**Kick-off memo: bench universal tool and cutter grinder**

Small toolrooms send blunt end mills, reamers and milling cutters out for regrinding and wait days for them. They need a hand-fed universal tool and cutter grinder that one person can set and run dry on a bench. Only the wheel is powered.

**Volume:** 500 a year.

**Customers' tooling that it must take**
- Morse 4 arbors, and ER32 collets for shanks up to 20 mm
- Cup wheels up to 125 mm across and 50 mm wide, with a 32 mm bore

**Work**
- Cutters up to 70 mm across, with 2 to 10, 12, 16, 18 or 24 teeth
- Travel between cutter and wheel of at least 240 mm along the stroke, 150 mm across and 125 mm up and down
- In-feed readable to 0.025 mm or finer
- The wheel can face any way in plan with its guard on; the cutter tips at least 15 degrees either way
- Rim speed 15 to 30 m/s, in both directions of rotation
- The wheel is trued on the machine

**Loads:** 50 N on the cutter and 60 N on the face of the wheel, along its axis. Settings must hold while grinding.

**Place**
- Stands on 500 x 500 mm of bench; upper parts may overhang, and cables may lie behind
- No more than 170 kg, lifted on by hoist
- 220 V, 50 Hz, single phase, from a 10 A socket
- Abrasive dust all day, single shift

**Safety:** the guard covers half the rim over the wheel's full width and cannot be swung into the wheel. The wheel must not restart by itself after a power cut.

**Our works:** we are a small machine-tool builder. Only two fitters can scrape slideways, so keep hand-fitted ways to a minimum. We will not buy dies for castings.

---

**What the cut asks for**

The forces are small, but the feed is fine. The design loads are 50 N at the cutter and 60 N on the wheel's face. The frame therefore has to be stiff rather than strong, and every setting needs a lock.

**The work strokes, the wheel is placed**

Either the wheelhead or the work could make the stroke. A stroking wheelhead would drag the motor and its cable past the cutter hundreds of times a day. I stroke the work on a table instead, and feed it across on a saddle. The wheelhead stands on a column, where it is set and clamped.

To angle the wheel in plan, the table could swivel on its saddle. That puts another joint under the work and swings a 600 mm table over the bench. Swinging the column and swivelling the motor does the same job with both joints clamped.

**A table that overhangs its saddle**

The table is 600 x 130 x 35 mm and travels 270 mm. At the left end its middle is 84.5 mm outside the nearer pair of carriages, and beyond the saddle casting. A table resting by its weight on vee and flat ways would tip there. A dovetail would hold it, but needs a second set of scraped ways.

Two size 15 profile rails with four captive carriages hold it both ways and need only milled seats. One rail lies against a milled shoulder. A 22-tooth, module 1.5 pinion moves the table π x 33 = 104 mm per turn of the knob. Two dogs set the stroke, and rubber buffers end the full travel.

**One scraped slide, where the feed is**

The cross slide sets the depth of cut, so the scraping goes here: a 60 degree dovetail, 122 mm wide, with a flat gib and a lock lever. A Tr16 x 2 screw with a 100-division dial gives 2/100 = 0.02 mm a division. The bronze nut floats on its screws over a chosen shim until the screw has centred it. No height has to be held through the scraping.

**A round column that keeps its angle**

A dovetail column would lift well but needs a separate swivel and more scraping. A round column does both jobs. It is 80 mm across with a 40 mm bore. With the wheel axis at its highest, 282 mm above the socket, 60 N at that height bends a plain tube of this size by 60 x 282³ / (3 x 206,000 x 1.89 million) = 0.001 mm. Twist and play in the joints add to that. A solid 50 mm bar would bend six times as much.

The column turns in the base for swing. A vee key, set free of shake by four jack screws, stops the housing from turning on the column, so raising the head does not lose the angle. The lift screw is also Tr16 x 2. Its lead angle of 2.4 degrees is below the friction angle of about 6 degrees, so the head stays up unclamped. Its 200-division dial reads 0.01 mm.

**The wheel on the motor shaft**

A belt-driven spindle offers several speeds, but adds bearings, a belt and another guard. A two-pole motor at 2,800 rpm gives π x 0.125 x 2,800/60 = 18.3 m/s directly. A four-pole motor would give half that, below the limit. The motor's 550 W makes 1.9 N m, or 30 N at the rim. Its drive-end bearing is locked endways, so the 60 N on the wheel's face cannot push the shaft back.

The aluminium guard is a half hood on a bent rod. A pin on the hood meets a pinned collar at both ends of its swing and keeps it off the wheel. The hood is 53 mm deep inside, for a 50 mm wheel.

**Holding and dividing the cutter**

The work spindle has a Morse 4 socket, and a chuck with that shank takes ER32 collets. Two thin 61808 bearings, 97 mm apart, leave room for the socket and keep the body of the housing 62 mm wide. Striking a drift to free the taper would dent them. The drawbolt has a collar that jacks the chuck out against the nut on the spindle's tail, so no force reaches the bearings.

The index disc has circles of 10, 9, 8 and 7 holes on one face and 24, 18 and 16 on the other. These cover every tooth count asked for. The pin is 0.04 mm slack in its hole, and its guide adds more. At a radius of 50 mm the hole's share is 0.008 mm at the edge of a 20 mm cutter, but 0.028 mm on a 70 mm one. Large cutters are therefore indexed on a sprung tooth rest that touches the tooth itself. A diamond in its own stand trues the wheel, upright or level.

**Grit**

Aluminium strips hang over the rails. Felt wipers and a sheet tray follow the saddle, and a felt ring wipes the column. A lip seal protects the motor's front bearing, and the work spindle's bearings are sealed.

**Patterns, bar and sheet**

At 500 a year, patterns and sand moulds suit the iron parts. They need draft, machining stock and fillets, and the larger ones are stress-relieved. A solid base would weigh about 115 kg (440 x 426 x 85 mm at 7.2 g/cm³), so it is hollow, with 10 mm walls and 8 mm ribs. Base and table are GJL-300.

Screws, shafts and rings are turned. The column is ground, and its housing honed. The work spindle and chuck are 42CrMo4, hardened to 50 HRC and ground. The feed nuts are CuSn12 bronze. Sheet parts are laser-cut, which needs no dies.

**Bought parts**

Motor, wheel, rails, bearings, handwheels, clamp levers, collet, diamond, lamp, switch and relay are bought.

**Order of assembly**

1. Electrics go into the base.
2. The cross screw and loose nut follow, then saddle, gib and front plate. The nut is now tightened through two holes in the saddle.
3. The table slides on with its rails and rack.
4. Column, lift screw, housing and cap go on.
5. Arm, motor, wheel and guard follow.
6. The workhead, built aside, goes on the table with the diamond stand and tooth rest.
7. Lamp, wiring and bottom cover finish it, followed by an earth test.

**Check against the brief**

- Tooling: met. Morse 4, ER32, and wheels 125 x 50 x 32 mm.
- Travel: met, with 270, 170 and 140 mm.
- Feed reading: met, at 0.02 and 0.01 mm.
- Wheel facing any way: met for range. The swing of 125 degrees and the swivel of 263 add to 388. Large turns need the saddle drawn out and the head raised, so reach to the cutter at every angle is to be tested.
- Cutter tip: met, 18 degrees one way and 40 the other.
- Tooth counts: met. Cutters of 70 mm have room, with the axis 138.5 mm above the table; their setting on the tooth rest is to be tested.
- Rim speed: met with a 125 mm wheel, 18.3 m/s both ways. A wheel under 102 mm across runs below 15 m/s, which misses the limit. Customers are still to be asked whether such wheels will be used; if so, these wheels need a faster drive, which the model lacks.
- Truing on the machine: provided; the finish is to be tested.
- Bench area: missed in width while the lifting eyes are in, at about 526 mm. With the eyes unscrewed after hoisting it is met, at about 446 x 480 mm over fuse cap, switch and cable glands.
- Mass: estimated at 145 kg, to be weighed.
- Hoisting: missed so far. Four M10 eyes, low on the base and one near each corner, are meant for slings under a spreader frame; balance in the slings is to be tested. The eyes sit below the centre of gravity, and from only two of them the machine could roll over about the line between them. Before release the load on each eye, which is pulled square to its stud, and the slings' way past table and lamp are to be worked out: straight up, the right rear sling meets the lamp's plate.
- Limits of our works: met. One pair of ways is scraped, and no casting needs a die.
- Supply: met, 3.9 A.
- Guard: missed on the rim. The hood's edge passes 17 mm from the wheel's centre, so it covers 2 x arccos(17/62.5) = 148 degrees, not 180. Width and stops are met. Before release the hood must reach 17 mm further, to the wheel's centre; its clearance and swing stops have then to be worked out again, and less of the lower rim is left free for grinding.
- Restart: met. A relay drops out, and the switch must pass through stop.
- Stopping: missed. The main switch is the only stop, and a hurried hand can turn it past stop into the other direction. A separate stop button that breaks the circuit of the relay's coil must be added before release; its place within reach and the way of its wires through the electrical bay are to be worked out.
- Dust life: to be tested.
- Holding under load: to be tested. With a tooth on the rear edge of the blade, the tooth rest's spring must pull at least 50 x 3.44 / 11 = 15.6 N to hold the 50 N alone; one of 9 N would hold about 29 N and leave the rest to friction. The spring has 23 coils of 0.7 mm wire, 4.3 mm in mean diameter. Stretched by 14 mm, it pulls 81,500 x 0.7⁴ x 14 / (8 x 4.3³ x 23) = 18.7 N, though a passing tooth must push harder to flick the rest back.

The changes still required before release are not yet in the model: it has the short hood and the lamp's plate in a sling's way, and it lacks the separate stop button.

I accept these weak spots:

- With the saddle right out, only 140 of its 310 mm is on the way.
- At full lift, 93 mm of column is left in the guide, against 185 mm low down.
- The wheel axis goes only 3.5 mm below the work centre.
- The hood's face stands 12 mm ahead of a 45 mm wide wheel's, so work is ground on the left and lower rim.
- The table's T-slot is shallow and takes low-headed bolts, but no standard T-nuts.
- The wheel has no brake and must stop before it is reversed.

design.py (build123d, millimetres) builds the pieces and their assembly, and ends with product, the parts list, where each made piece names the folder of its shop programs. Its other words: bodies: what moves as one, the first standing still; joins: how the copies of a body hold; joints: a tree, each at 0 in the pose drawn; stops: copies that meet at the end of a range; couples: gears, screws, belts and cables; springs: their two ends; order: each copy with the way it comes from, and how far; show: about six seconds of the product at work; yearly: how many are made in a year; spec: the ratings, loads, sizes and flows of such a product; turn: leaves its place by turning; drives: what moves each axis; tools: tool points with their payload; harnesses: wires and cables with their ends, holds and runs, cut to length; tolerances: datums, sizes and fits that matter, by piece. Part 1 of 7:

FILE: design.py
"""Bench universal tool and cutter grinder: hand-fed table on a cross slide, swinging column, direct-driven cup wheel, Morse 4 workhead."""

import math
from collections import namedtuple
from itertools import pairwise

from build123d import *


RIGHT, LEFT, BACK, FRONT, UP, DOWN = (1, 0, 0), (-1, 0, 0), (0, 1, 0), (0, -1, 0), (0, 0, 1), (0, 0, -1)
FIT, PRESS, PIN_PRESS, DOWEL_PRESS, END_PLAY, LEAD_IN = 0.04, 0.04, 0.02, 0.015, 0.05, 0.5
BEARING_FIT, COLUMN_FIT = 0.01, 0.02
CAST_FILLET, CAST_STOCK, DRAFT, SPOT_FACE_D, SPOT_FACE = 3, 3, 1.5, 25, 1.8
TICK_W, TICK_DEPTH = 0.4, 0.2
RIM_TICK_W, RIM_TICK_DEPTH = 0.25, 0.2
PITCH = {2: 0.4, 3: 0.5, 4: 0.7, 5: 0.8, 6: 1, 8: 1.25, 10: 1.5, 12: 1.75, 14: 1.5, 16: 2}  # coarse, but for M14
CLEAR = {3: 3.4, 4: 4.5, 5: 5.5, 6: 6.6, 8: 9, 10: 11, 12: 13, 16: 17}
COUNTERBORE = {4: 8, 5: 10, 6: 11, 8: 14}

# Base
BASE_W, BASE_D, BASE_H, BASE_WALL, BASE_DRAFT, BASE_CORNER = 440, 426, 85, 10, 3, 6
RIB, RIB_Z, RIB_DRAFT, RIBS_X, RIB_Y, WAY_RIBS_Y = 8, 42, 1.5, (30, 168), 272, (118, 236)
BAY_Y, BAY_STEP_X = (118, 150), -102
CORNER_PAD, BOSS_D, WAY_FLOOR = (30, 48), 16, 13
NOTCH_Y, NOTCH_H, NOTCH_SLOPE = (126, 302), 27, 9
EYE_Y, EYE_Z, EYE_TURN = (34, 388), 25.5, 90  # the rings stand upright, in line with the slings
SOCKET_TOP = 198
SOCKET_FLOOR, SOCKET_CORE = 100, 50
COVER_FIELDS, COVER_R, COVER_Z, COVER_T = [((x, RIBS_X[0] - 2), (7, y - 2)) for x, y in zip((-213, BAY_STEP_X + 2), BAY_Y)], 10, 6, 1.5
COVER_HOLES = [(-201, 19), (-201, BAY_Y[0] - 13), (BAY_STEP_X + 13, BAY_Y[1] - 13), (RIBS_X[0] - 13, BAY_Y[1] - 13), (RIBS_X[0] - 13, 19)]

# Cross slide
CROSS_X, CROSS_Z, CROSS_RANGE = 99, 115, (-150, 20)
WAY_Z, WAY_W, WAY_Y, WAY_STEP = 97, 178, (CROSS_RANGE[1], 400), 5
DOVE_W, DOVE_H, DOVE_ANGLE, DOVE_LAND, DOVE_GAP, DOVE_RELIEF, CHANNEL_W, CHANNEL_TOP = 124, 20, 60, 1, 0.5, 3, 60, 130
SADDLE_W, SADDLE_L, SADDLE_TOP = 184, 310, 144
WING_X, WING_Z, WING_L = -34, 119, 232
GIB_T, GIB_W, GIB_L, GIB_ROOM, GIB_SEAT_X, GIB_SCREWS_Y, GIB_LOCK_Y = 6.5, 22, 300, 8, 160, (50, 130, 210, 290), 170
PLATE_T, PLATE_BOTTOM, PLATE_SCREW_Z, PLATE_SCREWS_X, PLATE_DOWELS_X = 15, 95, 134.5, (25.5, 177), (4, 158)
SADDLE_OILERS = ((24.5, 82), (183, 82))
OIL_W, OIL_DEPTH, OIL_SWING, OIL_PITCH = 3, 1, 17, 50
WIPER_T, WIPER_PLATE_T, WIPER_H, WIPER_SCREWS, WIPER_BITE, WIPER_SPACER_D, WIPER_SPACER_L = 3, 1.5, 19, (72, 84), 0.4, 7, 2.5
CROSS_NUT_Y, CROSS_NUT_L, CROSS_NUT_W, CROSS_NUT_TOP, CROSS_NUT_HOLES, CROSS_NUT_SEAT = 107, 36, 46, 12, 30, 5.5
CROSS_NUT_FLOAT, NUT_SHIM_T = 0.5, 0.5
TRAY_X, TRAY_END, TRAY_Z, TRAY_H, TRAY_T, TRAY_SCREWS_X, TRAY_SCREW_Z = (-72, 186), 442, 119, 18, 1.5, (39, 159), 130
TRAY_RELIEF, TRAY_CORNER = 3.5, TRAY_T + 0.3

# Feed screws, measured inward from the handwheel's seat
FEED_D, FEED_PITCH, FEED_SEAT_D, FEED_JOURNAL_D, FEED_COLLAR_D, FEED_COLLAR_T = 16, 2, 12, 15, 24, 6
DIAL_BUSH_D, DIAL_BUSH_L, DIAL_FLANGE_D, DIAL_FLANGE_T, DIAL_HOLLOW, PLUNGER_Z, PLUNGER_L = 22, 14, 28, 2, 32, -7.5, 16
LOCKNUT_T, THRUST_D, THRUST_SEAT, THRUST_T, THRUST_WEB, OUTER_THRUST, SCREW_BUSH_D, SCREW_BUSH_L = 5, 28, 28.5, 9, 9, 34, 17, 8
INNER_THRUST = OUTER_THRUST + THRUST_WEB
LOCKNUT_SEAT, THRUST_SPACER_D, THRUST_SPACER_BORE, THRUST_SPACER_T = THRUST_T - OUTER_THRUST, 24, 15.25, 4
TAB_WASHER_T, TAB_W, TAB_FLOOR, TAB_KEYWAY_Z = 1, 4, 6, (-22, -12)  # tab washer MB2, DIN 5406
FEED_COLLAR = INNER_THRUST + THRUST_T + FEED_COLLAR_T
HANDWHEEL_D, HANDWHEEL_H, HANDWHEEL_HUB, HANDWHEEL_DISH, HANDLE_R = 125, 31, 20, 18, 52.5
FEED_TIP, FEED_KEY_W, FEED_KEY_L, FEED_KEY_DEPTH = HANDWHEEL_HUB + 12, 4, 14, 2.5
STOP_COLLAR_D, STOP_COLLAR_L, STOP_PIN_D = 22, 14, 5
# Thread reliefs: diameter, inner edge and width
FEED_RELIEFS = ((7.8, HANDWHEEL_HUB - 1.5, 3), (13.4, THRUST_T - OUTER_THRUST - 0.5, 2), (13, -FEED_COLLAR - 4, 4))
DIAL_TICKS, DIAL_GROOVE, DIAL_GROOVE_DEPTH = (4, 7), (-3.8, -3), 0.5
CROSS_SEAT_Y, CROSS_DIAL_D, CROSS_DIAL_L, CROSS_DIVISIONS = -46, 60, 30.5, 100  # 0.02 a division
LIFT_SEAT_Z, LIFT_DIAL_D, LIFT_DIAL_L, LIFT_DIVISIONS = 500, 98, 19.5, 200  # 0.01 a division

# Table
TABLE_L, TABLE_W, TABLE_H, TABLE_X, TABLE_Y, TABLE_TOP, TRAVERSE_RANGE = 600, 130, 35, 18.5, 165, 205, (-75, 195)
TABLE_Z, TABLE_FRONT = TABLE_TOP - TABLE_H, TABLE_Y - TABLE_W / 2
SLOT_W, SLOT_HEAD_W, SLOT_HEAD_H, SLOT_DEPTH = 14, 23, 7, 14  # the widths of T-slot 14, ISO 299; shallower: it takes low-headed bolts at 30 N m, and no standard T-nut
POCKET_D, POCKET_X, END_HOLES, END_HOLE_Z, TABLE_EDGE, EDGE = 32, 234, 46, 193, 1.2, 0.8
DOG_SLOT_Z, DOG_SLOT_W, DOG_SLOT_HEAD, DOG_SLOT_LIP, DOG_SLOT_DEPTH = 187.5, 8.5, 15, 5, 12
STRIP_T, STRIP_Z, STRIP_SCREW_Z, STRIP_SCREWS, STRIP_PITCH, STRIP_HOLE, STRIP_SINK = 3, (146, 178), 173.5, 6, 100, 3.6, 6.8
RAIL_L, RAIL_W, RAIL_H, RAIL_PITCH, RAIL_HOLES, RAIL_SPAN, RAIL_SEAT = 580, 15, 15, 60, 10, 70, 9.7
SHOULDER_W, SHOULDER_H = 8, 3
CARRIAGES_X, CARRIAGE_L, CARRIAGE_W, CARRIAGE_H, CARRIAGE_HOLES, CARRIAGE_SEAT = (28, 158), 61, 47, 24, (30, 38), 7
NIPPLE_D, NIPPLE_L, NIPPLE_Z = 6, 6, 19.5
BUFFER_D, BUFFER_H, BUFFER_STUD, BUFFER_Y, BUFFER_Z = 15, 15, (4, 8), 182.5, 160
BUFFER_PLATE_T, BUFFER_PLATE_W, BUFFER_FOOT_L, BUFFER_FOOT_Z, BUFFER_SCREWS_Y, BUFFER_SCREW_Z = 8, 17, 46, (120, 143), (196, 213), 126
MODULE, PINION_TEETH, BACKLASH, PINION_W, PINION_HUB, PINION_HUB_D = 1.5, 22, 0.12, 15, 10, 22
KNOB_X, KNOB_Z, KNOB_D, KNOB_L, KNOB_HOLLOW, SHAFT_D, BUSH_D, BUSH_L = -14, 130, 52, 51.5, 25, 12, 16, 15
KNOB_NECK, KNOB_COVE_Z, KNOB_COVE_R, KNOB_COVE_DEPTH = 8, 31, 4, 1.1
KNOB_SCREW_Z, SHAFT_FLAT, SHAFT_GROOVE, PINION_ROOM, PINION_ROOM_R = 17, (11, 1), (16, 7), (147.3, 173), 5
RACK_W, RACK_SCREW_Z, LUG_T, LUG_W, LUG_H, LUG_HOLES, LUG_SEAT = 15, -12, 12, 52, 20, 36, 13
DOG_W, DOG_D, DOG_Z, DOGS_X, DOG_SLEEVE, DOG_SLEEVE_D, TRIM_Y, TRIM_Z, TRIM_L = 35, 26, (153, 199), (57, 150), 10, 14, 85, 163, 45
DOG_BORE, TONGUE_W, TONGUE_H, TONGUE_GAP, DOG_RELIEF, DOG_STEP = 8.5, DOG_SLOT_W - 0.2, 3, 12, STRIP_T + 0.7, STRIP_Z[1] + 0.5 - DOG_SLOT_Z
STOP_X, STOP_Y, STOP_W, STOP_D, STOP_H, STOP_HOLES, STOP_SEAT = 103.5, 84, 35, 20, 46, 16, 23

# Column; x runs along the arm and y along the motor
COLUMN_X, COLUMN_Y, COLUMN_D, COLUMN_SWING, SWING_RANGE = -145, 352, 80, 13, (-68, 57)
COLUMN_TOP, COLUMN_BORE, COLUMN_EDGE, GROOVE_Z, GROOVE_W, GROOVE_DEPTH = 435, 40, 1.5, 135, 8, 5
STOP_SCREW_L, STOP_POINT_D, STOP_POINT_R, SWING_PIN_D, SWING_PIN_L = 20, 7, COLUMN_D / 2 - GROOVE_DEPTH + 0.5, 6, 14
KEY_W, KEY_L, KEY_DEPTH, KEY_Z, KEY_HOLES, KEY_PLATE, KEY_PLATE_R = 10, 40, 5, 258, 56, (70, 32, 6), 3
KEY_FLOOR_W, KEY_FLANK, KEY_TAKE_UP, KEY_JACKS, KEY_JACK_L = 5, 30, 1, 22, 8
HOUSING_W, HOUSING_R, HOUSING_Z, HOUSING_H, LIFT_RANGE = 120, 3, 217, 240, (-15, 125)
CAP_T, CAP_BOSS_H, CAP_HOLES, CAP_SEAT, CAP_SEAM, CAP_ROUND, HOUSING_OILER_Z = 13, 10, 98, 6, 0.6, 1.5, 440
GUIDE_L, CAP_PILOT_D, CAP_PILOT, CAP_HOLLOW, COLUMN_WIPER_D, COLUMN_WIPER_T, COLUMN_WIPER_Z = 185, 82, 5, 40, 88, 4, 5
SOCKET_OILER_Z, DRIP_R, GUTTER_W, GUTTER_DEPTH = 180, 22, 10, 2
CAP_Z = HOUSING_Z + HOUSING_H
LIFT_NUT_L, LIFT_NUT_BODY, LIFT_NUT_D, LIFT_NUT_PILOT, LIFT_NUT_FLANGE, LIFT_NUT_FLANGE_T, LIFT_NUT_CIRCLE = 40, 30, 42, 10, 66, 10, 54
LIFT_NUT_TOP = LIFT_SEAT_Z - FEED_COLLAR + LIFT_RANGE[0]
SWING_CLAMP_Z, LIFT_CLAMP_Z, CLAMP_OFFSET, CLAMP_STUD, SWIVEL_STUD = 165, 295, 34, 32, 45
LEVER_H, LEVER_SEAT, CLUB_SEAT, CROSS_LOCK_STUD = 39, 35, 20, 63
PAD_D, PAD_L, PAD_BACK, PAD_HOLE, PAD_THREAD = 8.3, 24, 41, 8.5, (3, 6)
DEGREE_PLATE_W, DEGREE_PLATE_T, DEGREE_RIVETS = 122, 1, 108
INDEX_L, INDEX_W, INDEX_T, INDEX_RIVETS = 22, 9, 0.8, 16
INDEX_RIVET_DEPTH, NOSE_RIVET_DEPTH = 6, 4.5  # the holes are shallower over the work spindle's front bearing

# Wheelhead
ARM_Z, ARM_D, ARM_X, ARM_RING_L, ARM_FLANGE_L, ARM_DECK, ARM_BOTTOM, TILT_RANGE = 272, 102, 76, 11, 34, 255, 231, (-40, 40)
ARM_SPIGOT_D, ARM_SPIGOT_L, TILT_PIN_R, TILT_GROOVE_W, TILT_GROOVE_DEPTH, ARM_LEDGE, RING_WALL = 50, 10, 37, 8.2, 7, -15.5, 6
RING_GAP, RING_PLAY, RING_EDGE, RING_TICKS = 0.2, 0.16, 0.3, 180
MOTOR_X, PLATFORM_D, PLATFORM_TOP, MOTOR_RING_D, MOTOR_RING_L, LEVER_SLEEVE, SWIVEL_RANGE = 265, 104, 258, 104, 12, 6, (-58, 205)
MOTOR_Z, MOTOR_AXIS_H, MOTOR_HOLES, MOTOR_FOOT_T = 355, 71, (112, 90), 7  # IEC 71 feet
MOTOR_SHOULDER, MOTOR_SHAFT_D, MOTOR_SHAFT_L = 90, 14, 30  # IEC 71
MOTOR_PLATE_W, MOTOR_PLATE_D, MOTOR_PLATE_R = 134, 112, 6
MOTOR_SPIGOT_D, MOTOR_SPIGOT_L, MOTOR_BOLT_L = 40, 12, 18
WHEEL_D, WHEEL_H, WHEEL_BORE, WHEEL_WALL, WHEEL_FLOOR, WHEEL_FLOOR_D, WHEEL_BACK = 125, 45, 32, 10, 13, 72, 123
WHEEL_BACK_D, WHEEL_LAND, HUB_SPIGOT_L = 92, 3, 11
FLANGE_D, FLANGE_T, FLANGE_CIRCLE, FLANGE_SEAT, BLOTTER_T = 50, 11, 24, 6.2, 0.5
WHEEL_PLAY, FLANGE_RECESS_D, FLANGE_RECESS, FLANGE_POCKET, HUB_HOLLOW, HUB_KEYWAY = 0.15, 40, 1.5, (32.5, 3.5), 17, (5, 9.3)
FLANGE_PILOT_L, FLANGE_PILOT_HOLLOW = 5.5, (11, 6)
GUARD_R, GUARD_WALL, GUARD_CENTRE, GUARD_LEAN, GUARD_FRONT, GUARD_KNOB_AT, GUARD_RANGE = 81, 4, (-95, -3.5), 16.5, 180, 29, (0, 262)
GUARD_W = GUARD_FRONT - WHEEL_BACK  # the hood reaches to the wheel's back
GUARD_ROD_D, GUARD_ROD_Y, GUARD_ROD_REACH, GUARD_ROD_SLOPE, GUARD_ROD_TAIL, GUARD_ROD_BEND = 12, -89, 104, 38, 17, 24
POST_X, POST_Z, POST_W, POST_L = 25, 277, 20, 46
POST_BOLT_L, POST_BOLT_HOLES, POST_THREAD = 130, (8.5, 9), 19.5
POST_PIN_D, POST_PIN_L, POST_PIN_R, POST_PIN_ANGLES = 4, 16, 9, (-45, 135)
ROD_FLAT, ROD_FLAT_L, ROD_GROOVE_D, ROD_GROOVE_W = 5, 14, 10, 6.5
GUARD_STOP_T, GUARD_STOP_WAY, GUARD_STOP_EAR, GUARD_PIN_R, GUARD_PIN_ANGLE, GUARD_PIN_D, GUARD_PIN_L, GUARD_PIN_OUT = 10, 90, 19, 15, 140, 6, 20, 5

# Motor; z runs along its shaft toward the wheel, and y upward
FRAME_D, FRAME_Z, FRAME_FLANGE_T, FRAME_LUG_T, MOTOR_FOOT_L = 104, (-56, 62), 8, 6, 108
FINS, FIN_PITCH, FIN_T, FIN_REACH, FIN_TOP, RATING_BOSSES_Z = 7, 12.5, 2.2, (56, 61, 59), 58, (-34, 27)
SHIELD_D, FRONT_EAR_T, REAR_EAR_T, EAR_D, SHIELD_SCREW_L = 112, 7, 5, 10, (16, 10)
FRONT_EARS, REAR_EAR_R, REAR_EAR_ANGLES = (100, 54), 60, (45, 135, 225, 315)
COWL_W, COWL_CORNER, COWL_Z, COWL_T, GRILLE_D, GRILLE_PITCH, GRILLE_BAR = 131, 25, (-57, -85, -103), 1.5, 114, 9.5, 1.8
COWL_SCREW_Z, FAN_D, FAN_Z, FAN_HUB_L, FAN_FLAT = -64, 88, -92, 18, 6.5
FRAME_BORE, SHIELD_SPIGOT, CORE_Z, WINDING_D, STATOR_BORE, AIR_GAP, ROTOR_BORE = 96, 3, (-32, 38), 88, 54, 0.4, 21
STATOR_SLOTS, STATOR_YOKE, STATOR_TOOTH, STATOR_TIP, STATOR_MOUTH, STATOR_SLOT_R = 24, 10, 2.8, 0.8, 2, 1.5
# Place, bore, outside and width of a 6202 and a 6203
MOTOR_BEARINGS = ((-62, 15, 35, 11), (72, 17, 40, 12))
PRELOAD_GAP, SEAL_D, SEAL_Z, LEADS_D, LEADS_Z = 2, 28, (82, 87), 6, 43
# Groove, free edge and thickness of the circlips DIN 472 40 and DIN 471 17
BORE_CIRCLIP, SHAFT_CIRCLIP, CIRCLIP_LAND = (42.5, 35.5, 1.75), (16.2, 20.5, 1), 3
MOTOR_EARTH_AT, MOTOR_EARTH_THREAD = (-14, 59, 22), 9.5
CLIP_H, CLIP_EYE, CLIP_TURN, CONDUIT_D = 8, (0, 30, 17), 9, 16.6
BOX_Y, BOX_W, BOX_CORNER, BOX_WALL, BOX_TOP, BOX_FLANGE_T, ENTRIES_Y, ENTRY_Z, ENTRY_X = -13, 76, 7, 3, 80, 6, (6, -33), 61, 42
LID_W, LID_T, LID_H, LID_SCREWS, LID_SEAT, GASKET_GAP = 86, 3.5, 15, 76, 2, 1

# Workhead
HEAD_X, FOOT_L, FOOT_END, FOOT_R, FOOT_H, FOOT_BOLTS, FOOT_KEYS = 0, 156, 30, 56, 17, 127, 70
SLOT_BOLT_D, SLOT_BOLT_L, SLOT_BOLT_HEAD, SLOT_WASHER_T, SLOT_NUT_H = 12, 45, (22, 6), 2.5, 8
SWIVEL_D, SWIVEL_RING_L, SWIVEL_DISC_H, SWIVEL_RAW_D, SWIVEL_RIM_H = 96, 11, 22, 108, 27
HEAD_SPIGOT_D, SWIVEL_SPIGOT_L, TILT_SPIGOT_L, SLOT_KEY_SEAT, SLOT_KEY_H = 30, 8, 18, 4, 7
TILT_CONE_L, TILT_CONE_ANGLE = 10, 30
WORK_Y, WORK_Z, KNUCKLE_D, KNUCKLE_Y, TILT_RING_L, HEAD_TILT_RANGE = 187.5, 343.5, 72, (108, 149), 6, (-40, 18)
HEAD_ENDS, HEAD_W, HEAD_H, HEAD_ROUND, HEAD_PAD, HEAD_PAD_L, HEAD_BELLY_L = (-56, 50), 62, 64, 10, 2.5, 54, 34
LOCK_D, LOCK_STUD, LOCK_PAD_D, LOCK_PAD_T = 10, 20, 8.3, 5
HEAD_BEARING, BEARING_SINK, HEAD_BORE, SEAL_ROOM_D, RACE_SHOULDER_D, RUNNING_GAP = (40, 52, 7), 1, 42, 49, 43.5, 0.5  # two 61808-2RS
SPINDLE_NOSE, SPINDLE_FLANGE_D, SPINDLE_RING_D, SPINDLE_RING_L = -71, 52, 68, 14
SPINDLE_D, SPINDLE_END, COLLAR_THREAD, DISC_BORE, DISC_THREAD, TAIL_BORE = 39.5, 92, 39, 32, 30, 18
DISC_KEY_W, DISC_KEY_L, DISC_KEY_DEPTH, DISC_KEYWAY, COLLAR_SCREW_L = 5, 10, 3, 18.3, 12
MORSE_D, MORSE_TAPER, MORSE_L = 31.267, 1 / 19.254, 102.5  # Morse 4, DIN 228
MORSE_DRAW = 0.3  # how far the drawbolt pulls the shank past first touch
DRAWBOLT_D, DRAWBOLT_END = 16, 124
DRAWBOLT_TIP, DRAWBOLT_THREADS, DRAWBOLT_SOCKET, DRAW_COLLAR_D, DRAW_COLLAR_T = 4, (34, 23), (8, 10), 26, 4
CHUCK_MOUTH, CHUCK_D, CHUCK_THREAD_L, ER_D, ER_ANGLE, COLLET_GAUGE = -111, 40, 16, 32, 8, 12.7  # ER32, ISO 15488
CHUCK_BACK, CHUCK_FLATS, CHUCK_FLAT_L = SPINDLE_NOSE - 3.5, 36, 12
SPINDLE_BORE, CHUCK_THROAT, CHUCK_DEPTH, FINE_PITCH, RELIEF_R = 25, 24, 42, 1.5, 0.5
COLLAR_D, DISC_X, DISC_D, DISC_T, DISC_NUT_D, DISC_NUT_L, SPANNER_HOLES = 65, 66, 140, 13, 63, 24, (10, 130, 250)
INDEX_CIRCLES, INDEX_HOLE_D, DISC_STOP = ((65, 10), (60, 9), (55, 8), (50, 7)), 3, (59, -103)
REVERSE_CIRCLES, REVERSE_START, INDEX_HOLE_DEPTH = ((62.5, 24), (57.5, 18), (52.5, 16)), 8, 4
INDEX_LUG, INDEX_LUG_END, INDEX_LUG_H, INDEX_SLOT_W, INDEX_R = (32, 44), 79, 28, 14.5, INDEX_CIRCLES[2][0]
INDEX_BUSH_D, INDEX_BUSH_FLATS, INDEX_BUSH_BORE, INDEX_BUSH_FLOOR, INDEX_STUD = 22, 18, 10, 3, (14, 24)
INDEX_PIN_D, INDEX_STROKE, INDEX_COLLAR_T, PARK_PIN_D, PARK_PIN_L, PARK_SLOT_W, PARK_LIFT = 6, 5, 6, 2, 10, 2.5, 4.4

# Dresser stand and tooth rest
STAND_X, STAND_BOLT_X, STAND_W, STAND_Y, STAND_FOOT_H, STAND_WEB = -176, -146, 50, (122, 214), 19, 9
STAND_HEAD_W, STAND_HEAD_Y, STAND_HEAD_Z = 34, (178, 229), (329, 357)
DRESSER_X, DRESSER_Y, DRESSER_D, DRESSER_TOP, DRESSER_L = -158, 208, 9.5, 406, 72
REST_X, REST_W, REST_Y, REST_H, REST_SLOT_Y, REST_SLOT_W, REST_BOSS_TOP = -104, 36, (73, 272), 19, (90, 229), 13, 258
REST_POST_Y, REST_POST_D, REST_POST_L, REST_POST_FLAT, REST_PIVOT_Z, REST_PIVOT_D = REST_Y[1] - REST_W / 2, 15, 43, 6, 33, 3
FINGER_W, REST_SPRING_D, REST_SPRING_WIRE, REST_SPRING_Y, REST_ANCHORS_Z = 8, 5, 0.7, -11, (7, 48)
REST_SHANK, REST_SCREW_Z, REST_BACK, REST_BACK_Z, FINGER_L, FINGER_HEEL, FINGER_FLICK = 30, -10, 3, 12, 24, 5, 12
BLADE_W, BLADE_TIP_W, BLADE_T, BLADE_LEAN, BLADE_BEND = 7.5, 6, 1.5, 7, 6
BLADE_SEAT, BLADE_FOOT, BLADE_SCREWS_Z, BLADE_KNEE_Z = -1, 6, (10, 20), 28  # from the pivot

# Lamp and electrics
LAMP_X, LAMP_Y, LAMP_PLATE_T, LAMP_BASE_W, LAMP_BASE_H, LAMP_HOLES = 251, 362, 5, 64, 52, 44
LAMP_PLATE_X, LAMP_PLATE_HOLES, LAMP_THREAD = 203, 40, 13
GOOSENECK_D, GOOSENECK_PITCH, GOOSENECK_RIB = 20, 3.6, 0.8
GOOSENECK_PATH = ((0, 0), (1, 38), (13, 96), (32, 157), (42, 205), (41, 238), (27, 287), (0, 347), (-28, 401), (-63, 447))
SHADE_AT, SHADE_TURN, SHADE_D, SHADE_BOWL, SHADE_NECK_D, SHADE_L = (174.5, 265, 604), 2, 113, 56, 54, 117
TOGGLE_D, TOGGLE_L, TOGGLE_THROW = 12, 22, 14
SWITCH_X, SWITCH_Z, SWITCH_W, SWITCH_T, SWITCH_HOLES, SWITCH_KNOB_H, SWITCH_KNOB_SEAT = -135.5, 36, 64, 8, 36, 23, 19
SWITCH_DECKS, SWITCH_DECK_T, SWITCH_THREAD = 4, 13, 13.5
FUSE_Y, FUSE_THREAD, FUSE_HOLDER_L, FUSE_WAY_Y, FUSE_TIE_AT, FUSE_LEAD_D = 80, (12, 1), 32, 43, (100, 62), 6
# Motor cable, mains cord and lamp cord
CABLES_D, GLANDS_X, GLAND_THREADS, TIES_Y = (7, 6.3, 5.7), (-168, -24, 172), (16, 16, 12), ((225, 305), (225, 315), (262, 335))
CABLE_Z, TIE_MOUNT_H, GROMMET_W, GROMMET_WALL, GROMMET_LIP = 30, 9, 14, 10, 2
TERMINALS_X, TERMINALS_Y, TERMINALS_TOP, TERMINALS_W, POLES, POLE_PITCH, TERMINAL_HOLES = -32, 64, 39, 20, 11, 8, 97
WAYS_X = [TERMINALS_X + k * POLE_PITCH for k in (-3, 1, 4)]  # middle pole of the motor, mains and lamp cables
CAPACITOR_AT, CAPACITOR_SIZE, EARTH_AT = (-176, 96, 68), (58, 26, 44), (-10, 26, 62)
RELAY_AT, RELAY_SIZE, RELAY_HOLES = (-31, 92, 68), (50, 34, 30), 60
MOTOR_TERMINALS_X, MOTOR_TERMINALS_SIZE, MOTOR_POLE_PITCH, JACKET_END_X = -24, (7, 28), 7, 22
PLUG_AT = (62, 405, 134.5)

COLUMN = Pos(COLUMN_X, COLUMN_Y) * Rot(0, 0, COLUMN_SWING)
MOTOR = COLUMN * Pos(MOTOR_X, 0, MOTOR_Z)
DOVE_FOOT = DOVE_W / 2 - DOVE_H / math.tan(math.radians(DOVE_ANGLE))
CEILING = BASE_H - BASE_WALL
SOCKET_X, SOCKET_Y = (-BASE_W / 2, BASE_W / 2 + 2 * COLUMN_X), (2 * COLUMN_Y - BASE_D, BASE_D)
GIB_Z = WAY_Z + DOVE_H / 2
PINION_R = MODULE * PINION_TEETH / 2
CROSS_SCREW_L = CROSS_NUT_Y + CROSS_NUT_L - CROSS_RANGE[0] - CROSS_SEAT_Y
LIFT_SCREW_L = LIFT_SEAT_Z - (LIFT_NUT_TOP - LIFT_NUT_L - LIFT_RANGE[1])
BUFFER_PLATES_X = (WING_X - BUFFER_PLATE_T, CROSS_X + SADDLE_W / 2)
BUFFERS_X = (BUFFER_PLATES_X[0], BUFFER_PLATES_X[1] + BUFFER_PLATE_T)
RACK_L = BUFFERS_X[1] - BUFFERS_X[0] + 2 * BUFFER_H + TRAVERSE_RANGE[1] - TRAVERSE_RANGE[0]
CROSS_NUT_MIDDLE = CROSS_NUT_Y + CROSS_NUT_L / 2
PEDESTAL_Z = TABLE_TOP + FOOT_H + SWIVEL_RING_L
SHAFT_END = PINION_ROOM[1] + BUSH_L
KNOB_Y = -PLATE_T - 0.3
PINION_PIN_Y = TABLE_Y - (PINION_W + PINION_HUB) / 2


# Places and features

def tan(angle):
    return math.tan(math.radians(angle))


def polar(radius, angle):
    return radius * math.cos(math.radians(angle)), radius * math.sin(math.radians(angle))


def row(count, pitch):
    """Evenly spaced places about zero."""
    return [(k - (count - 1) / 2) * pitch for k in range(count)]


def corners(width, depth):
    return [(x, y) for x in row(2, width) for y in row(2, depth)]


def frame(at, way=UP, turn=0):
    """A place whose z points along way, turned about it; before the turn, its x lies along x, or along y if way does."""
    return Plane(at, x_dir=BACK if abs(Vector(way).X) > 0.999 else None if Vector(way).X else RIGHT, z_dir=way).location * Rot(0, 0, turn)


def point(place, at=(0, 0, 0)):
    return [round(v, 4) for v in (place * Pos(at)).position]


def heading(place, way=UP):
    return [round(v, 6) for v in (place * Pos(way)).position - place.position]


def outline(points, plane=Plane.XY, radius=0):
    with BuildSketch(plane) as sketch:
        with BuildLine():
            Polyline(*points, close=True)
        make_face()
        if radius:
            fillet(sketch.vertices(), radius)
    return sketch.sketch


def oblong(xs, ys, z=0, radius=0):
    return outline([(xs[0], ys[0]), (xs[1], ys[0]), (xs[1], ys[1]), (xs[0], ys[1])], Plane.XY.offset(z), radius)


def octagon(width, corner, z=0, radius=0):
    """A square with its corners cut off."""
    a, b = width / 2, width / 2 - corner
    return outline([(a, -b), (a, b), (b, a), (-b, a), (-a, b), (-a, -b), (-b, -a), (b, -a)], Plane.XY.offset(z), radius)


def block(xs, ys, zs, mode=Mode.ADD, radius=0):
    extrude(oblong(xs, ys, zs[0], radius), zs[1] - zs[0], dir=UP, mode=mode)


def run_x(section, xs, mode=Mode.ADD, radius=0):
    """A section of (y, z) points, run along x."""
    extrude(outline(section, Plane.YZ.offset(xs[0]), radius), xs[1] - xs[0], dir=RIGHT, mode=mode)


def run_y(section, ys, mode=Mode.ADD, radius=0):
    """A section of (x, z) points, run along y."""
    extrude(outline(section, Plane.XZ.offset(-ys[0]), radius), ys[1] - ys[0], dir=BACK, mode=mode)


def turned(profile, mode=Mode.ADD, place=Location(), radius=0):
    """A profile of (radius, z) points, revolved about the z of place."""
    revolve(place * outline(profile, Plane.XZ, radius), Axis.Z.located(place), mode=mode)


def ring(outside, inside, z0, z1, edge=LEAD_IN):
    """A sleeve, or a plain round if inside is 0, with broken edges."""
    r, b = outside / 2, inside / 2
    hollow = [(b + edge, z1), (b, z1 - edge), (b, z0 + edge), (b + edge, z0)] if inside else [(0, z1), (0, z0)]
    turned([(r - edge, z0), (r, z0 + edge), (r, z1 - edge), (r - edge, z1), *hollow])


def boss(places, way, d, length, mode=Mode.ADD):
    with Locations(*[frame(at, way) for at in places]):
        Cylinder(d / 2, length, align=(Align.CENTER, Align.CENTER, Align.MIN), mode=mode)


def spigot(at, way, d, length):
    turned([(0, 0), (d / 2, 0), (d / 2, length - 1), (d / 2 - 1, length), (0, length)], place=frame(at, way))


def drill(places, way, d, depth):
    boss(places, way, d, depth, Mode.SUBTRACT)


# One line of a piece's hole chart. kind: drill, tap or ream, each blind or through, or a flat seat
Holes = namedtuple("Holes", "name kind places way d depth pitch", defaults=[0])


def core_size(hole):
    """The drill that goes before a tap or reamer."""
    less = {"tap": hole.pitch or PITCH.get(hole.d), "ream": 0.25 if hole.d > 13 else 0.2}
    return math.floor(20 * (hole.d - less.get(hole.kind.split()[0], 0)) + 0.01) / 20


def drill_point(d):
    return d / 2 / tan(59)


def sink(chart):
    """Cuts the holes of a chart; under a blind thread or fit the drill goes deeper."""
    for hole in chart:
        drill(hole.places, hole.way, hole.d, hole.depth)
        if hole.kind in ("drill", "tap", "ream"):
            core, depth = core_size(hole), hole.depth + {"drill": 0, "tap": 3 * PITCH.get(hole.d, 0), "ream": 2}[hole.kind]
            with BuildPart(mode=Mode.PRIVATE) as bit:
                turned([(0, 0), (core / 2, 0), (core / 2, depth), (0, depth + drill_point(core))])
            add([frame(at, hole.way) * bit.part for at in hole.places], mode=Mode.SUBTRACT)


def screw_holes(name, places, way, d, length, sunk, head=None):
    """Counterbored holes for socket screws."""
    return [Holes(name, "drill through", places, way, CLEAR[d], length), Holes(name, "seat", places, way, head or COUNTERBORE[d], sunk)]


def drafted(xs, ys, zs, angle, mode=Mode.ADD, at=None):
    """A block whose sides lean in as they rise; xs and ys hold at its foot, or at the height given."""
    shifts = [(z - (zs[0] if at is None else at)) * tan(angle) for z in zs]
    (x, y), (dx, dy), lean = (span[0] + shifts[0] for span in (xs, ys)), (span[1] - span[0] - 2 * shifts[0] for span in (xs, ys)), shifts[1] - shifts[0]
    add(Solid.make_wedge(dx, zs[1] - zs[0], dy, lean, lean, dx - lean, dy - lean, Plane((x, y + dy, zs[0]), x_dir=RIGHT, z_dir=FRONT)), mode=mode)


def pulled(section, way, length, angle=DRAFT, mode=Mode.ADD):
    """A section at the parting, drawn out along way with its sides leaning in."""
    prism = Solid.extrude(section.face(), Vector(way) * length)
    sides = prism.faces().filter_by(lambda face: abs(face.normal_at().dot(Vector(way))) < 0.5)
    add(prism.draft(sides, Plane(section.face().center(), z_dir=way), angle), mode=mode)


def cast_boss(place, d, height, mode=Mode.ADD):
    """A tapering boss with a fillet at its root."""
    root = d / 2 + height * tan(2)
    with BuildSketch(Plane.XZ) as section:
        add(outline([(0, -1), (root + CAST_FILLET + 0.5, -1), (root + CAST_FILLET + 0.5, 0), (root, 0), (d / 2, height), (0, height)]))
        fillet(section.vertices().sort_by_distance((root, 0))[0], CAST_FILLET)
    revolve(place * section.sketch, Axis.Z.located(place), mode=mode)


def sharp_edges(shape, inside=False):
    """The edges in which two faces meet at an angle that stands out, or at a hollow one."""
    def sharp(edge):
        at, faces = edge @ 0.5, [face for face in shape.faces() if any(edge.is_same(own) for own in face.edges())]
        first, second = faces[0].normal_at(at), faces[-1].normal_at(at)
        return first.get_angle(second) > 5 and shape.is_inside(at + (first - second).normalized() * 0.1) == inside

    return shape.edges().filter_by(sharp)


def ridged(d, height, place=Location()):
    """A round whose end falls away to both sides of a parting at x = 0."""
    with BuildPart(mode=Mode.PRIVATE) as disc:
        run_y([(d, 0), (d, height - d * tan(DRAFT)), (0, height), (-d, height - d * tan(DRAFT)), (-d, 0)], (-d, d))
        boss([(0, 0, 0)], UP, d, height + 1, Mode.INTERSECT)
    add(place * disc.part)


def stud_relief(d):
    """Diameter and width of the relief between a thread and its shoulder."""
    return round(d - 1.5 * PITCH[d], 1), max(2, math.ceil(1.6 * PITCH[d]))


def threaded_end(d, length, z=0):
    """A stud below z."""
    neck, width = stud_relief(d)
    turned([(0, 0), (neck / 2, 0), (neck / 2, -width), (d / 2, -width), (d / 2, EDGE - length), (d / 2 - EDGE, -length), (0, -length)], place=Pos(0, 0, z))


def groove(d, zs, outward=10, radius=0):
    """A turned groove whose floor has the diameter d."""
    turned([(d / 2, zs[0]), (d / 2 + outward, zs[0]), (d / 2 + outward, zs[1]), (d / 2, zs[1])], Mode.SUBTRACT, radius=radius)


def hexagon(flats, z0, z1, mode=Mode.ADD):
    extrude(outline([polar(flats / math.sqrt(3), 60 * k) for k in range(6)], Plane.XY.offset(z0)), z1 - z0, dir=UP, mode=mode)


def slot(place, length, width, depth, mode=Mode.SUBTRACT):
    """A round-ended slot or key along the x of place, and depth along its z."""
    with BuildSketch(Plane(place)) as sketch:
        SlotOverall(length, width)
    extrude(sketch.sketch, depth, mode=mode)


def tick_section(d, angle):
    """The vee of one tick, from its root to just outside a rim."""
    return [tuple(Vector(d / 2 + x * RIM_TICK_DEPTH, y * RIM_TICK_W).rotate(Axis.Z, angle))[:2] for x, y in ((-1, 0), (1, -1), (1, 1))]


def graduate(d, z, count, short, long):
    """Ticks engraved round a rim from its edge at z; every fifth is long."""
    for length, marks in ((short, [k for k in range(count) if k % 5]), (long, range(0, count, 5))):
        tick = extrude(outline(tick_section(d, 0), Plane.XY.offset(z)), length, both=True, mode=Mode.PRIVATE)
        add([Rot(0, 0, 360 * k / count) * tick for k in marks], mode=Mode.SUBTRACT)


def index_holes(place, depth=INDEX_RIVET_DEPTH):
    return Holes("index plate rivets", "drill", [tuple(point(place, (x, 0, 0))) for x in row(2, INDEX_RIVETS)], tuple(heading(place, DOWN)), 2, depth)


def index_flat(place):
    with Locations(place):
        Box(INDEX_L + 8, INDEX_W + 1, 3, align=(Align.CENTER, Align.CENTER, Align.MIN), mode=Mode.SUBTRACT)


def spot_face(name, at, way):
    """The seat of a washer in a cast face."""
    return Holes(name, "seat", [tuple(Vector(at) - Vector(way) * CAST_STOCK)], way, SPOT_FACE_D, CAST_STOCK)


def tie_place(start, end, y):
    """A tie mount under the deck, turned along a cable's way from the electrical bay to its gland"""
    first, last = BAY_Y[1] + 20, BASE_D - 42
    slope = (end - start) / (last - first)
    return frame((round(start + slope * (y - first)), y, RIB_Z), DOWN, round(math.degrees(math.atan(slope))))


def thread(d, pitch, start, end, male=False):
    """A thread between two points, or between two heights on the z axis."""
    ends = [p if isinstance(p, tuple) else (0, 0, p) for p in (start, end)]
    return {"male": male, "d": d, "pitch": pitch, "from": ends[0], "to": ends[1]}


SWITCH = Pos(SWITCH_X, SWITCH_Z * tan(BASE_DRAFT), SWITCH_Z) * Rot(90 - BASE_DRAFT, 0, 0)
EYES = [[Pos(side * (BASE_W / 2 - EYE_Z * tan(BASE_DRAFT)), y, EYE_Z) * Rot(0, -side * BASE_DRAFT, 0) * frame((0, 0, 0), (side, 0, 0)) for y in EYE_Y[::side]] for side in (1, -1)]
GLANDS = [frame((x, BASE_D - CABLE_Z * tan(BASE_DRAFT), CABLE_Z), (0, *polar(1, BASE_DRAFT))) for x in GLANDS_X]
FUSE = Pos(BASE_W / 2 - CABLE_Z * tan(BASE_DRAFT), FUSE_Y, CABLE_Z) * Rot(0, -BASE_DRAFT, 0) * frame((0, 0, 0), RIGHT)
SOCKET_OILER = frame((COLUMN_X, BASE_D - SOCKET_OILER_Z * tan(BASE_DRAFT), SOCKET_OILER_Z), (0, *polar(1, BASE_DRAFT)))
TIE_MOUNTS = [*(tie_place(start, end, y) for start, end, ys in zip(WAYS_X, GLANDS_X, TIES_Y) for y in ys), frame((*FUSE_TIE_AT, RIB_Z), DOWN, 65)]
GROMMETS = [*(Pos(x, BAY_Y[1]) for x in WAYS_X), Pos(RIBS_X[0], FUSE_WAY_Y) * Rot(0, 0, -90)]
GIB = Pos(CROSS_X + DOVE_FOOT + FIT / 2 + DOVE_H / 2 / tan(DOVE_ANGLE), SADDLE_L / 2, GIB_Z) * Rot(0, -DOVE_ANGLE, 0)
FEED_KEY = frame((FEED_SEAT_D / 2 - FEED_KEY_DEPTH, 0, HANDWHEEL_HUB / 2 - 1), RIGHT, 90)
MOTOR_KEY = frame((3 - MOTOR_SHAFT_D / 2, 0, MOTOR_SHOULDER + MOTOR_SHAFT_L / 2), LEFT, 90)
DISC_KEY = frame((DISC_BORE / 2 - DISC_KEY_DEPTH, 0, DISC_X + DISC_T / 2), RIGHT, 90)
CROSS_INDEX = Pos(0, -PLATE_T + INDEX_W / 2 + 0.4, SADDLE_TOP - CROSS_Z)
CAP_INDEX = frame((0, -LIFT_DIAL_D / 2 + 1.3, CAP_T + CAP_BOSS_H / 2), FRONT)
ARM_INDEX = Pos(ARM_X - 5, 0, ARM_Z - HOUSING_Z) * Rot(-19, 0, 0) * frame((0, -ARM_D / 2 + 1.2, 0), FRONT, 90)
MOTOR_INDEX = Pos(MOTOR_X - ARM_X, 0, PLATFORM_TOP - ARM_Z - 5) * frame((0, -PLATFORM_D / 2 + 1.1, 0), FRONT)
SWIVEL_INDEX = frame((0, -SWIVEL_D / 2 + 1.3, 5), FRONT)
HEAD_INDEXES = (Pos(0, KNUCKLE_Y[1] + TILT_RING_L + 5 - WORK_Y, HEAD_H / 2 + HEAD_PAD), Pos(HEAD_ENDS[0] + 5, 0, HEAD_H / 2) * Rot(0, 0, 90))


# Base and cross slide

# Bosses under the deck for terminals, capacitor, earth screw, relay and tie mounts
BASE_BOSSES = [*((TERMINALS_X + x, TERMINALS_Y, TERMINALS_TOP) for x in row(2, -TERMINAL_HOLES)), CAPACITOR_AT, EARTH_AT,
               *((RELAY_AT[0] + x, *RELAY_AT[1:]) for x in row(2, RELAY_HOLES)), *(tuple(point(place)) for place in TIE_MOUNTS)]
SWING_CLAMP = [(SWING_CLAMP_Z * tan(BASE_DRAFT) - BASE_W / 2 - LEAD_IN, COLUMN_Y - CLAMP_OFFSET, SWING_CLAMP_Z)]
BOSS_THREADS = Holes("bosses for the electrics", "tap", BASE_BOSSES, UP, 4, 9)
# The casting is bolted to the machine through these
BASE_TOOLING = Holes("tooling holes", "drill through", [(x, y, BASE_H) for x, y in ((-5, 240), (197, 250), (-40, 395))], DOWN, CLEAR[6], BASE_WALL)
BASE_HOLES = [
    Holes("degree plate rivets", "drill", [(COLUMN_X + x, COLUMN_Y + y, SOCKET_TOP) for x, y in corners(DEGREE_RIVETS, DEGREE_RIVETS)], DOWN, 2, 6),
    Holes("clamp pad", "drill through", SWING_CLAMP, RIGHT, PAD_HOLE, 57),
    Holes("clamp lever", "tap", SWING_CLAMP, RIGHT, 10, 30),
    *(Holes("lifting eyes", "tap", [point(place, UP) for place in pair], heading(pair[0], DOWN), 10, 18) for pair in EYES),
    # Fastenings, the socket's oiler and cable entries
    Holes("bottom cover", "tap", [(x, y, COVER_Z) for x, y in COVER_HOLES], UP, 4, 10),
    Holes("cross nut", "tap", [(CROSS_X + x, CROSS_NUT_MIDDLE, WAY_Z) for x in row(2, CROSS_NUT_HOLES)], DOWN, 6, WAY_FLOOR),
    Holes("oiler", "ream", [point(SOCKET_OILER, UP)], heading(SOCKET_OILER, DOWN), 8, 11),
    Holes("oil way", "drill through", [point(SOCKET_OILER, UP)], heading(SOCKET_OILER, DOWN), 5, 27),
    Holes("lamp plate", "tap", [(LAMP_PLATE_X, LAMP_Y + y, BASE_H) for y in row(2, LAMP_PLATE_HOLES)], DOWN, 6, BASE_WALL + 2),
    Holes("column stop screw", "tap through", [(COLUMN_X, BASE_D - 6, GROOVE_Z)], FRONT, 10, 30),
    *(Holes("gland", "tap through", [point(place, UP)], heading(place, DOWN), d, BASE_WALL + 2, 1.5) for place, d in zip(GLANDS, GLAND_THREADS)),
    Holes("fuse holder", "tap through", [point(FUSE, UP)], heading(FUSE, DOWN), FUSE_THREAD[0], BASE_WALL + 2, FUSE_THREAD[1]),
]
SWITCH_CUTOUT = [Holes(name, "drill through", [point(SWITCH, (x, y, 1)) for x, y in places], heading(SWITCH, DOWN), d, BASE_WALL + 2)
                 for name, places, d in (("switch spindle", [(0, 0)], 12), ("switch screws", corners(SWITCH_HOLES, SWITCH_HOLES), CLEAR[4]))]

def cable_notch(ys, foot, more=0, mode=Mode.ADD):
    """An arch round a cable at x = 0 that opens downward"""
    r = GROMMET_W / 2 + more
    with BuildSketch(Plane.XZ.offset(-ys[0])) as arch:
        with BuildLine():
            crown = CenterArc((0, CABLE_Z), r, DRAFT, 180 - 2 * DRAFT)
            Polyline(crown @ 0, *((side * (r + (CABLE_Z - foot) * tan(DRAFT)), foot) for side in (1, -1)), crown @ 1)
        make_face()
    return extrude(arch.sketch, ys[1] - ys[0], dir=BACK, mode=mode)


def base_room(stock=0):
    """The hollow of the base, between ribs, corner pads and bosses; deep ribs wall off the electrical bay"""
    half, (pad_x, pad_y), below, vault = BASE_W / 2, CORNER_PAD, -stock - 2 * CAST_FILLET, WAY_Z - WAY_FLOOR

    def across(*centres):
        return centres[0] - RIB / 2, centres[-1] + RIB / 2

    deep = [(across(-half, BAY_STEP_X), across(BAY_Y[0])), (across(BAY_STEP_X), across(*BAY_Y)), (across(BAY_STEP_X, RIBS_X[0]), across(BAY_Y[1])),
            (across(RIBS_X[0]), across(0, BAY_Y[1])), *(((x - 10, x + 10), (y - 10, y + 10)) for x, y in COVER_HOLES[1:]),
            *((xs, ys) for xs in ((-half, pad_x - half), (half - pad_x, half)) for ys in ((0, pad_y), (BASE_D - pad_y, BASE_D)))]
    shallow = [*((across(x), (0, BASE_D)) for x in RIBS_X), ((-half, RIBS_X[0]), across(RIB_Y)), *((RIBS_X, across(y)) for y in WAY_RIBS_Y)]
    terminal_lug = [((BASE_BOSSES[0][0] - BOSS_D / 2, RIBS_X[0]), [TERMINALS_Y + y for y in row(2, BOSS_D)])]
    with BuildPart() as room:
        drafted(row(2, BASE_W - 2 * BASE_WALL), (BASE_WALL, BASE_D - BASE_WALL), (below, CEILING), BASE_DRAFT, at=0)
        for foot, ribs in ((below, deep), (RIB_Z, shallow), (TERMINALS_TOP, terminal_lug)):
            for xs, ys in ribs:
                drafted(xs, ys, (foot, CEILING), -RIB_DRAFT, Mode.SUBTRACT, at=0)
        fillet(room.edges().filter_by_position(Axis.Z, 0, BASE_H), CAST_FILLET)
        for front, back in pairwise((WAY_Y[0], *WAY_RIBS_Y, WAY_Y[1])):
            drafted((RIBS_X[0] + 14, RIBS_X[1] - 14), (front + 14, back - 14), (CEILING, vault), 4 * BASE_DRAFT)
        fillet(room.edges().filter_by_position(Axis.Z, CEILING + 1, WAY_Z), 2 * CAST_FILLET)
        for x, y, z in BASE_BOSSES[1:]:
            roof = vault if RIBS_X[0] < x < RIBS_X[1] else CEILING
            cast_boss(frame((x, y, roof), DOWN), BOSS_D, roof - z, Mode.SUBTRACT)
        notch = cable_notch(row(2, 2 * RIB), below, mode=Mode.PRIVATE)
        add([place * notch for place in GROMMETS])
    return room.part


def hand_notches(width):
    slope = NOTCH_SLOPE / NOTCH_H
    section = [(NOTCH_Y[0] - 10 * slope, -10), (NOTCH_Y[1] + 10 * slope, -10), (NOTCH_Y[1] - NOTCH_SLOPE, NOTCH_H), (NOTCH_Y[0] + NOTCH_SLOPE, NOTCH_H)]
    with BuildPart() as notches:
        run_x(section, (BASE_W / 2 - 2 * BASE_WALL, width / 2), radius=CAST_FILLET)
        mirror(about=Plane.YZ)
    return notches.part


def base_outside(stock=0):
    """The base's outer form as it is poured, with stock on the rim, the socket and the way."""
    way_y = (WAY_Y[0] - 3, WAY_Y[1] + 3)
    with BuildPart() as outside:
        drafted(row(2, BASE_W), (0, BASE_D), (-stock, BASE_H), BASE_DRAFT, at=0)
        drafted(SOCKET_X, SOCKET_Y, (BASE_H, SOCKET_TOP + stock), BASE_DRAFT, at=0)
        fillet(outside.edges().filter_by(lambda edge: abs((edge % 0).Z) > 0.9), BASE_CORNER)
        drafted([CROSS_X + x for x in row(2, WAY_W)], way_y, (BASE_H, WAY_Z + stock), BASE_DRAFT, at=WAY_Z)
        fillet(outside.edges().filter_by_position(Axis.Z, BASE_H - 0.1, BASE_H + 0.1), CAST_FILLET)
    return outside.part


def make_base():
    """Hollow, ribbed casting with the column socket and the cross dovetail. Origin: middle of the front edge, on the bench."""
    outside, room, notches = base_outside(), base_room(), hand_notches(BASE_W + 2)
    r, top, edge = COLUMN_D / 2, WAY_Z + DOVE_H, DOVE_W / 2 - DOVE_LAND
    with BuildPart() as base:
        add(outside)
        add(room, mode=Mode.SUBTRACT)
        add(notches, mode=Mode.SUBTRACT)
        for field in COVER_FIELDS:
            block(*field, (0, COVER_Z), Mode.SUBTRACT, COVER_R)
        # Cross way with relieved corners and the channel for screw and nut
        for ys in ((0, WAY_Y[0]), (WAY_Y[1], BASE_D)):
            block([CROSS_X + x for x in row(2, SADDLE_W)], ys, (WAY_Z - WAY_STEP, top), Mode.SUBTRACT)
        for side in (-1, 1):
            section = ((CHANNEL_W / 2, WAY_Z), (DOVE_FOOT, WAY_Z), (edge, top - DOVE_LAND * tan(DOVE_ANGLE)), (edge, top), (CHANNEL_W / 2, top))
            run_y([(CROSS_X + side * x, z) for x, z in section], WAY_Y)
            block(sorted(CROSS_X + side * x for x in (DOVE_FOOT - DOVE_LAND, edge)), WAY_Y, (WAY_Z, WAY_Z + DOVE_RELIEF), Mode.SUBTRACT)
        turned([(0, CEILING), (SOCKET_CORE / 2, CEILING), (SOCKET_CORE / 2, SOCKET_FLOOR), (r, SOCKET_FLOOR), (r, SOCKET_TOP - 1), (r + 1, SOCKET_TOP), (0, SOCKET_TOP)],
               Mode.SUBTRACT, Pos(COLUMN_X, COLUMN_Y))
        sink([*BASE_HOLES, BOSS_THREADS, BASE_TOOLING, *SWITCH_CUTOUT])
    return base.part


def make_bottom_cover():
    """Lies in a rebate and closes the electrical bay from below"""
    with BuildPart() as cover:
        for field in COVER_FIELDS:
            block(*[(low + 0.5, high - 0.5) for low, high in field], (0, COVER_T), radius=COVER_R)
        fillet(sharp_edges(cover.part, inside=True), 1)
        drill([(x, y, 0) for x, y in COVER_HOLES], UP, CLEAR[4], COVER_T)
    return cover.part


# The saddle's own frame: on its front face, under the screw, at the level of the way
SADDLE_H, SADDLE_WING, SADDLE_SHAFT = SADDLE_TOP - WAY_Z, WING_X - CROSS_X, (KNOB_X - CROSS_X, KNOB_Z - WAY_Z)
SADDLE_LIPS = (-DOVE_FOOT - FIT / 2, DOVE_FOOT + FIT / 2 + GIB_ROOM)
# Raised bed of the carriages, with a shoulder in front and a channel for the rack
CARRIAGE_BED_X, CARRIAGE_BED_Y, CARRIAGE_BED_Z = (-SADDLE_W / 2, SADDLE_W / 2 - 8), [TABLE_Y + y for y in row(2, RAIL_SPAN + CARRIAGE_W)], TABLE_Z - CARRIAGE_H - WAY_Z
BED_FRONT, BED_TOP, RACK_CHANNEL = CARRIAGE_BED_Y[0] - 5, CARRIAGE_BED_Z + SHOULDER_H, [TABLE_Y + y for y in row(2, RACK_W + 5)]
OIL_GROOVES = [[(x - CROSS_X - math.copysign(OIL_SWING, x - CROSS_X) * (k % 2), y + k * OIL_PITCH) for k in range(-1, 5)] for x, y in SADDLE_OILERS]
SADDLE_TUNNEL = [(side * (CHANNEL_W / 2 + x), z) for side, x, z in ((1, 2, -10), (1, 0.5, CHANNEL_TOP - WAY_Z), (-1, 0.5, CHANNEL_TOP - WAY_Z), (-1, 2, -10))]
# The casting is bolted to the machine through the floor of a cast well; the screws of the cross nut are tightened through the same holes
SADDLE_WELL = (row(2, 48), [TABLE_Y + y for y in row(2, 100)], (SADDLE_H - 8, BED_TOP + 10))
SADDLE_TOOLING = Holes("tooling holes", "drill through",
                       [(x, TABLE_Y + y, SADDLE_WELL[2][0]) for x, y in corners(CROSS_NUT_HOLES, 2 * (TABLE_Y - CROSS_NUT_MIDDLE))], DOWN, CLEAR[10], 7)
NUT_OILER = (CROSS_X, CROSS_NUT_MIDDLE - CROSS_RANGE[0])  # over the cross nut when the saddle is drawn right out
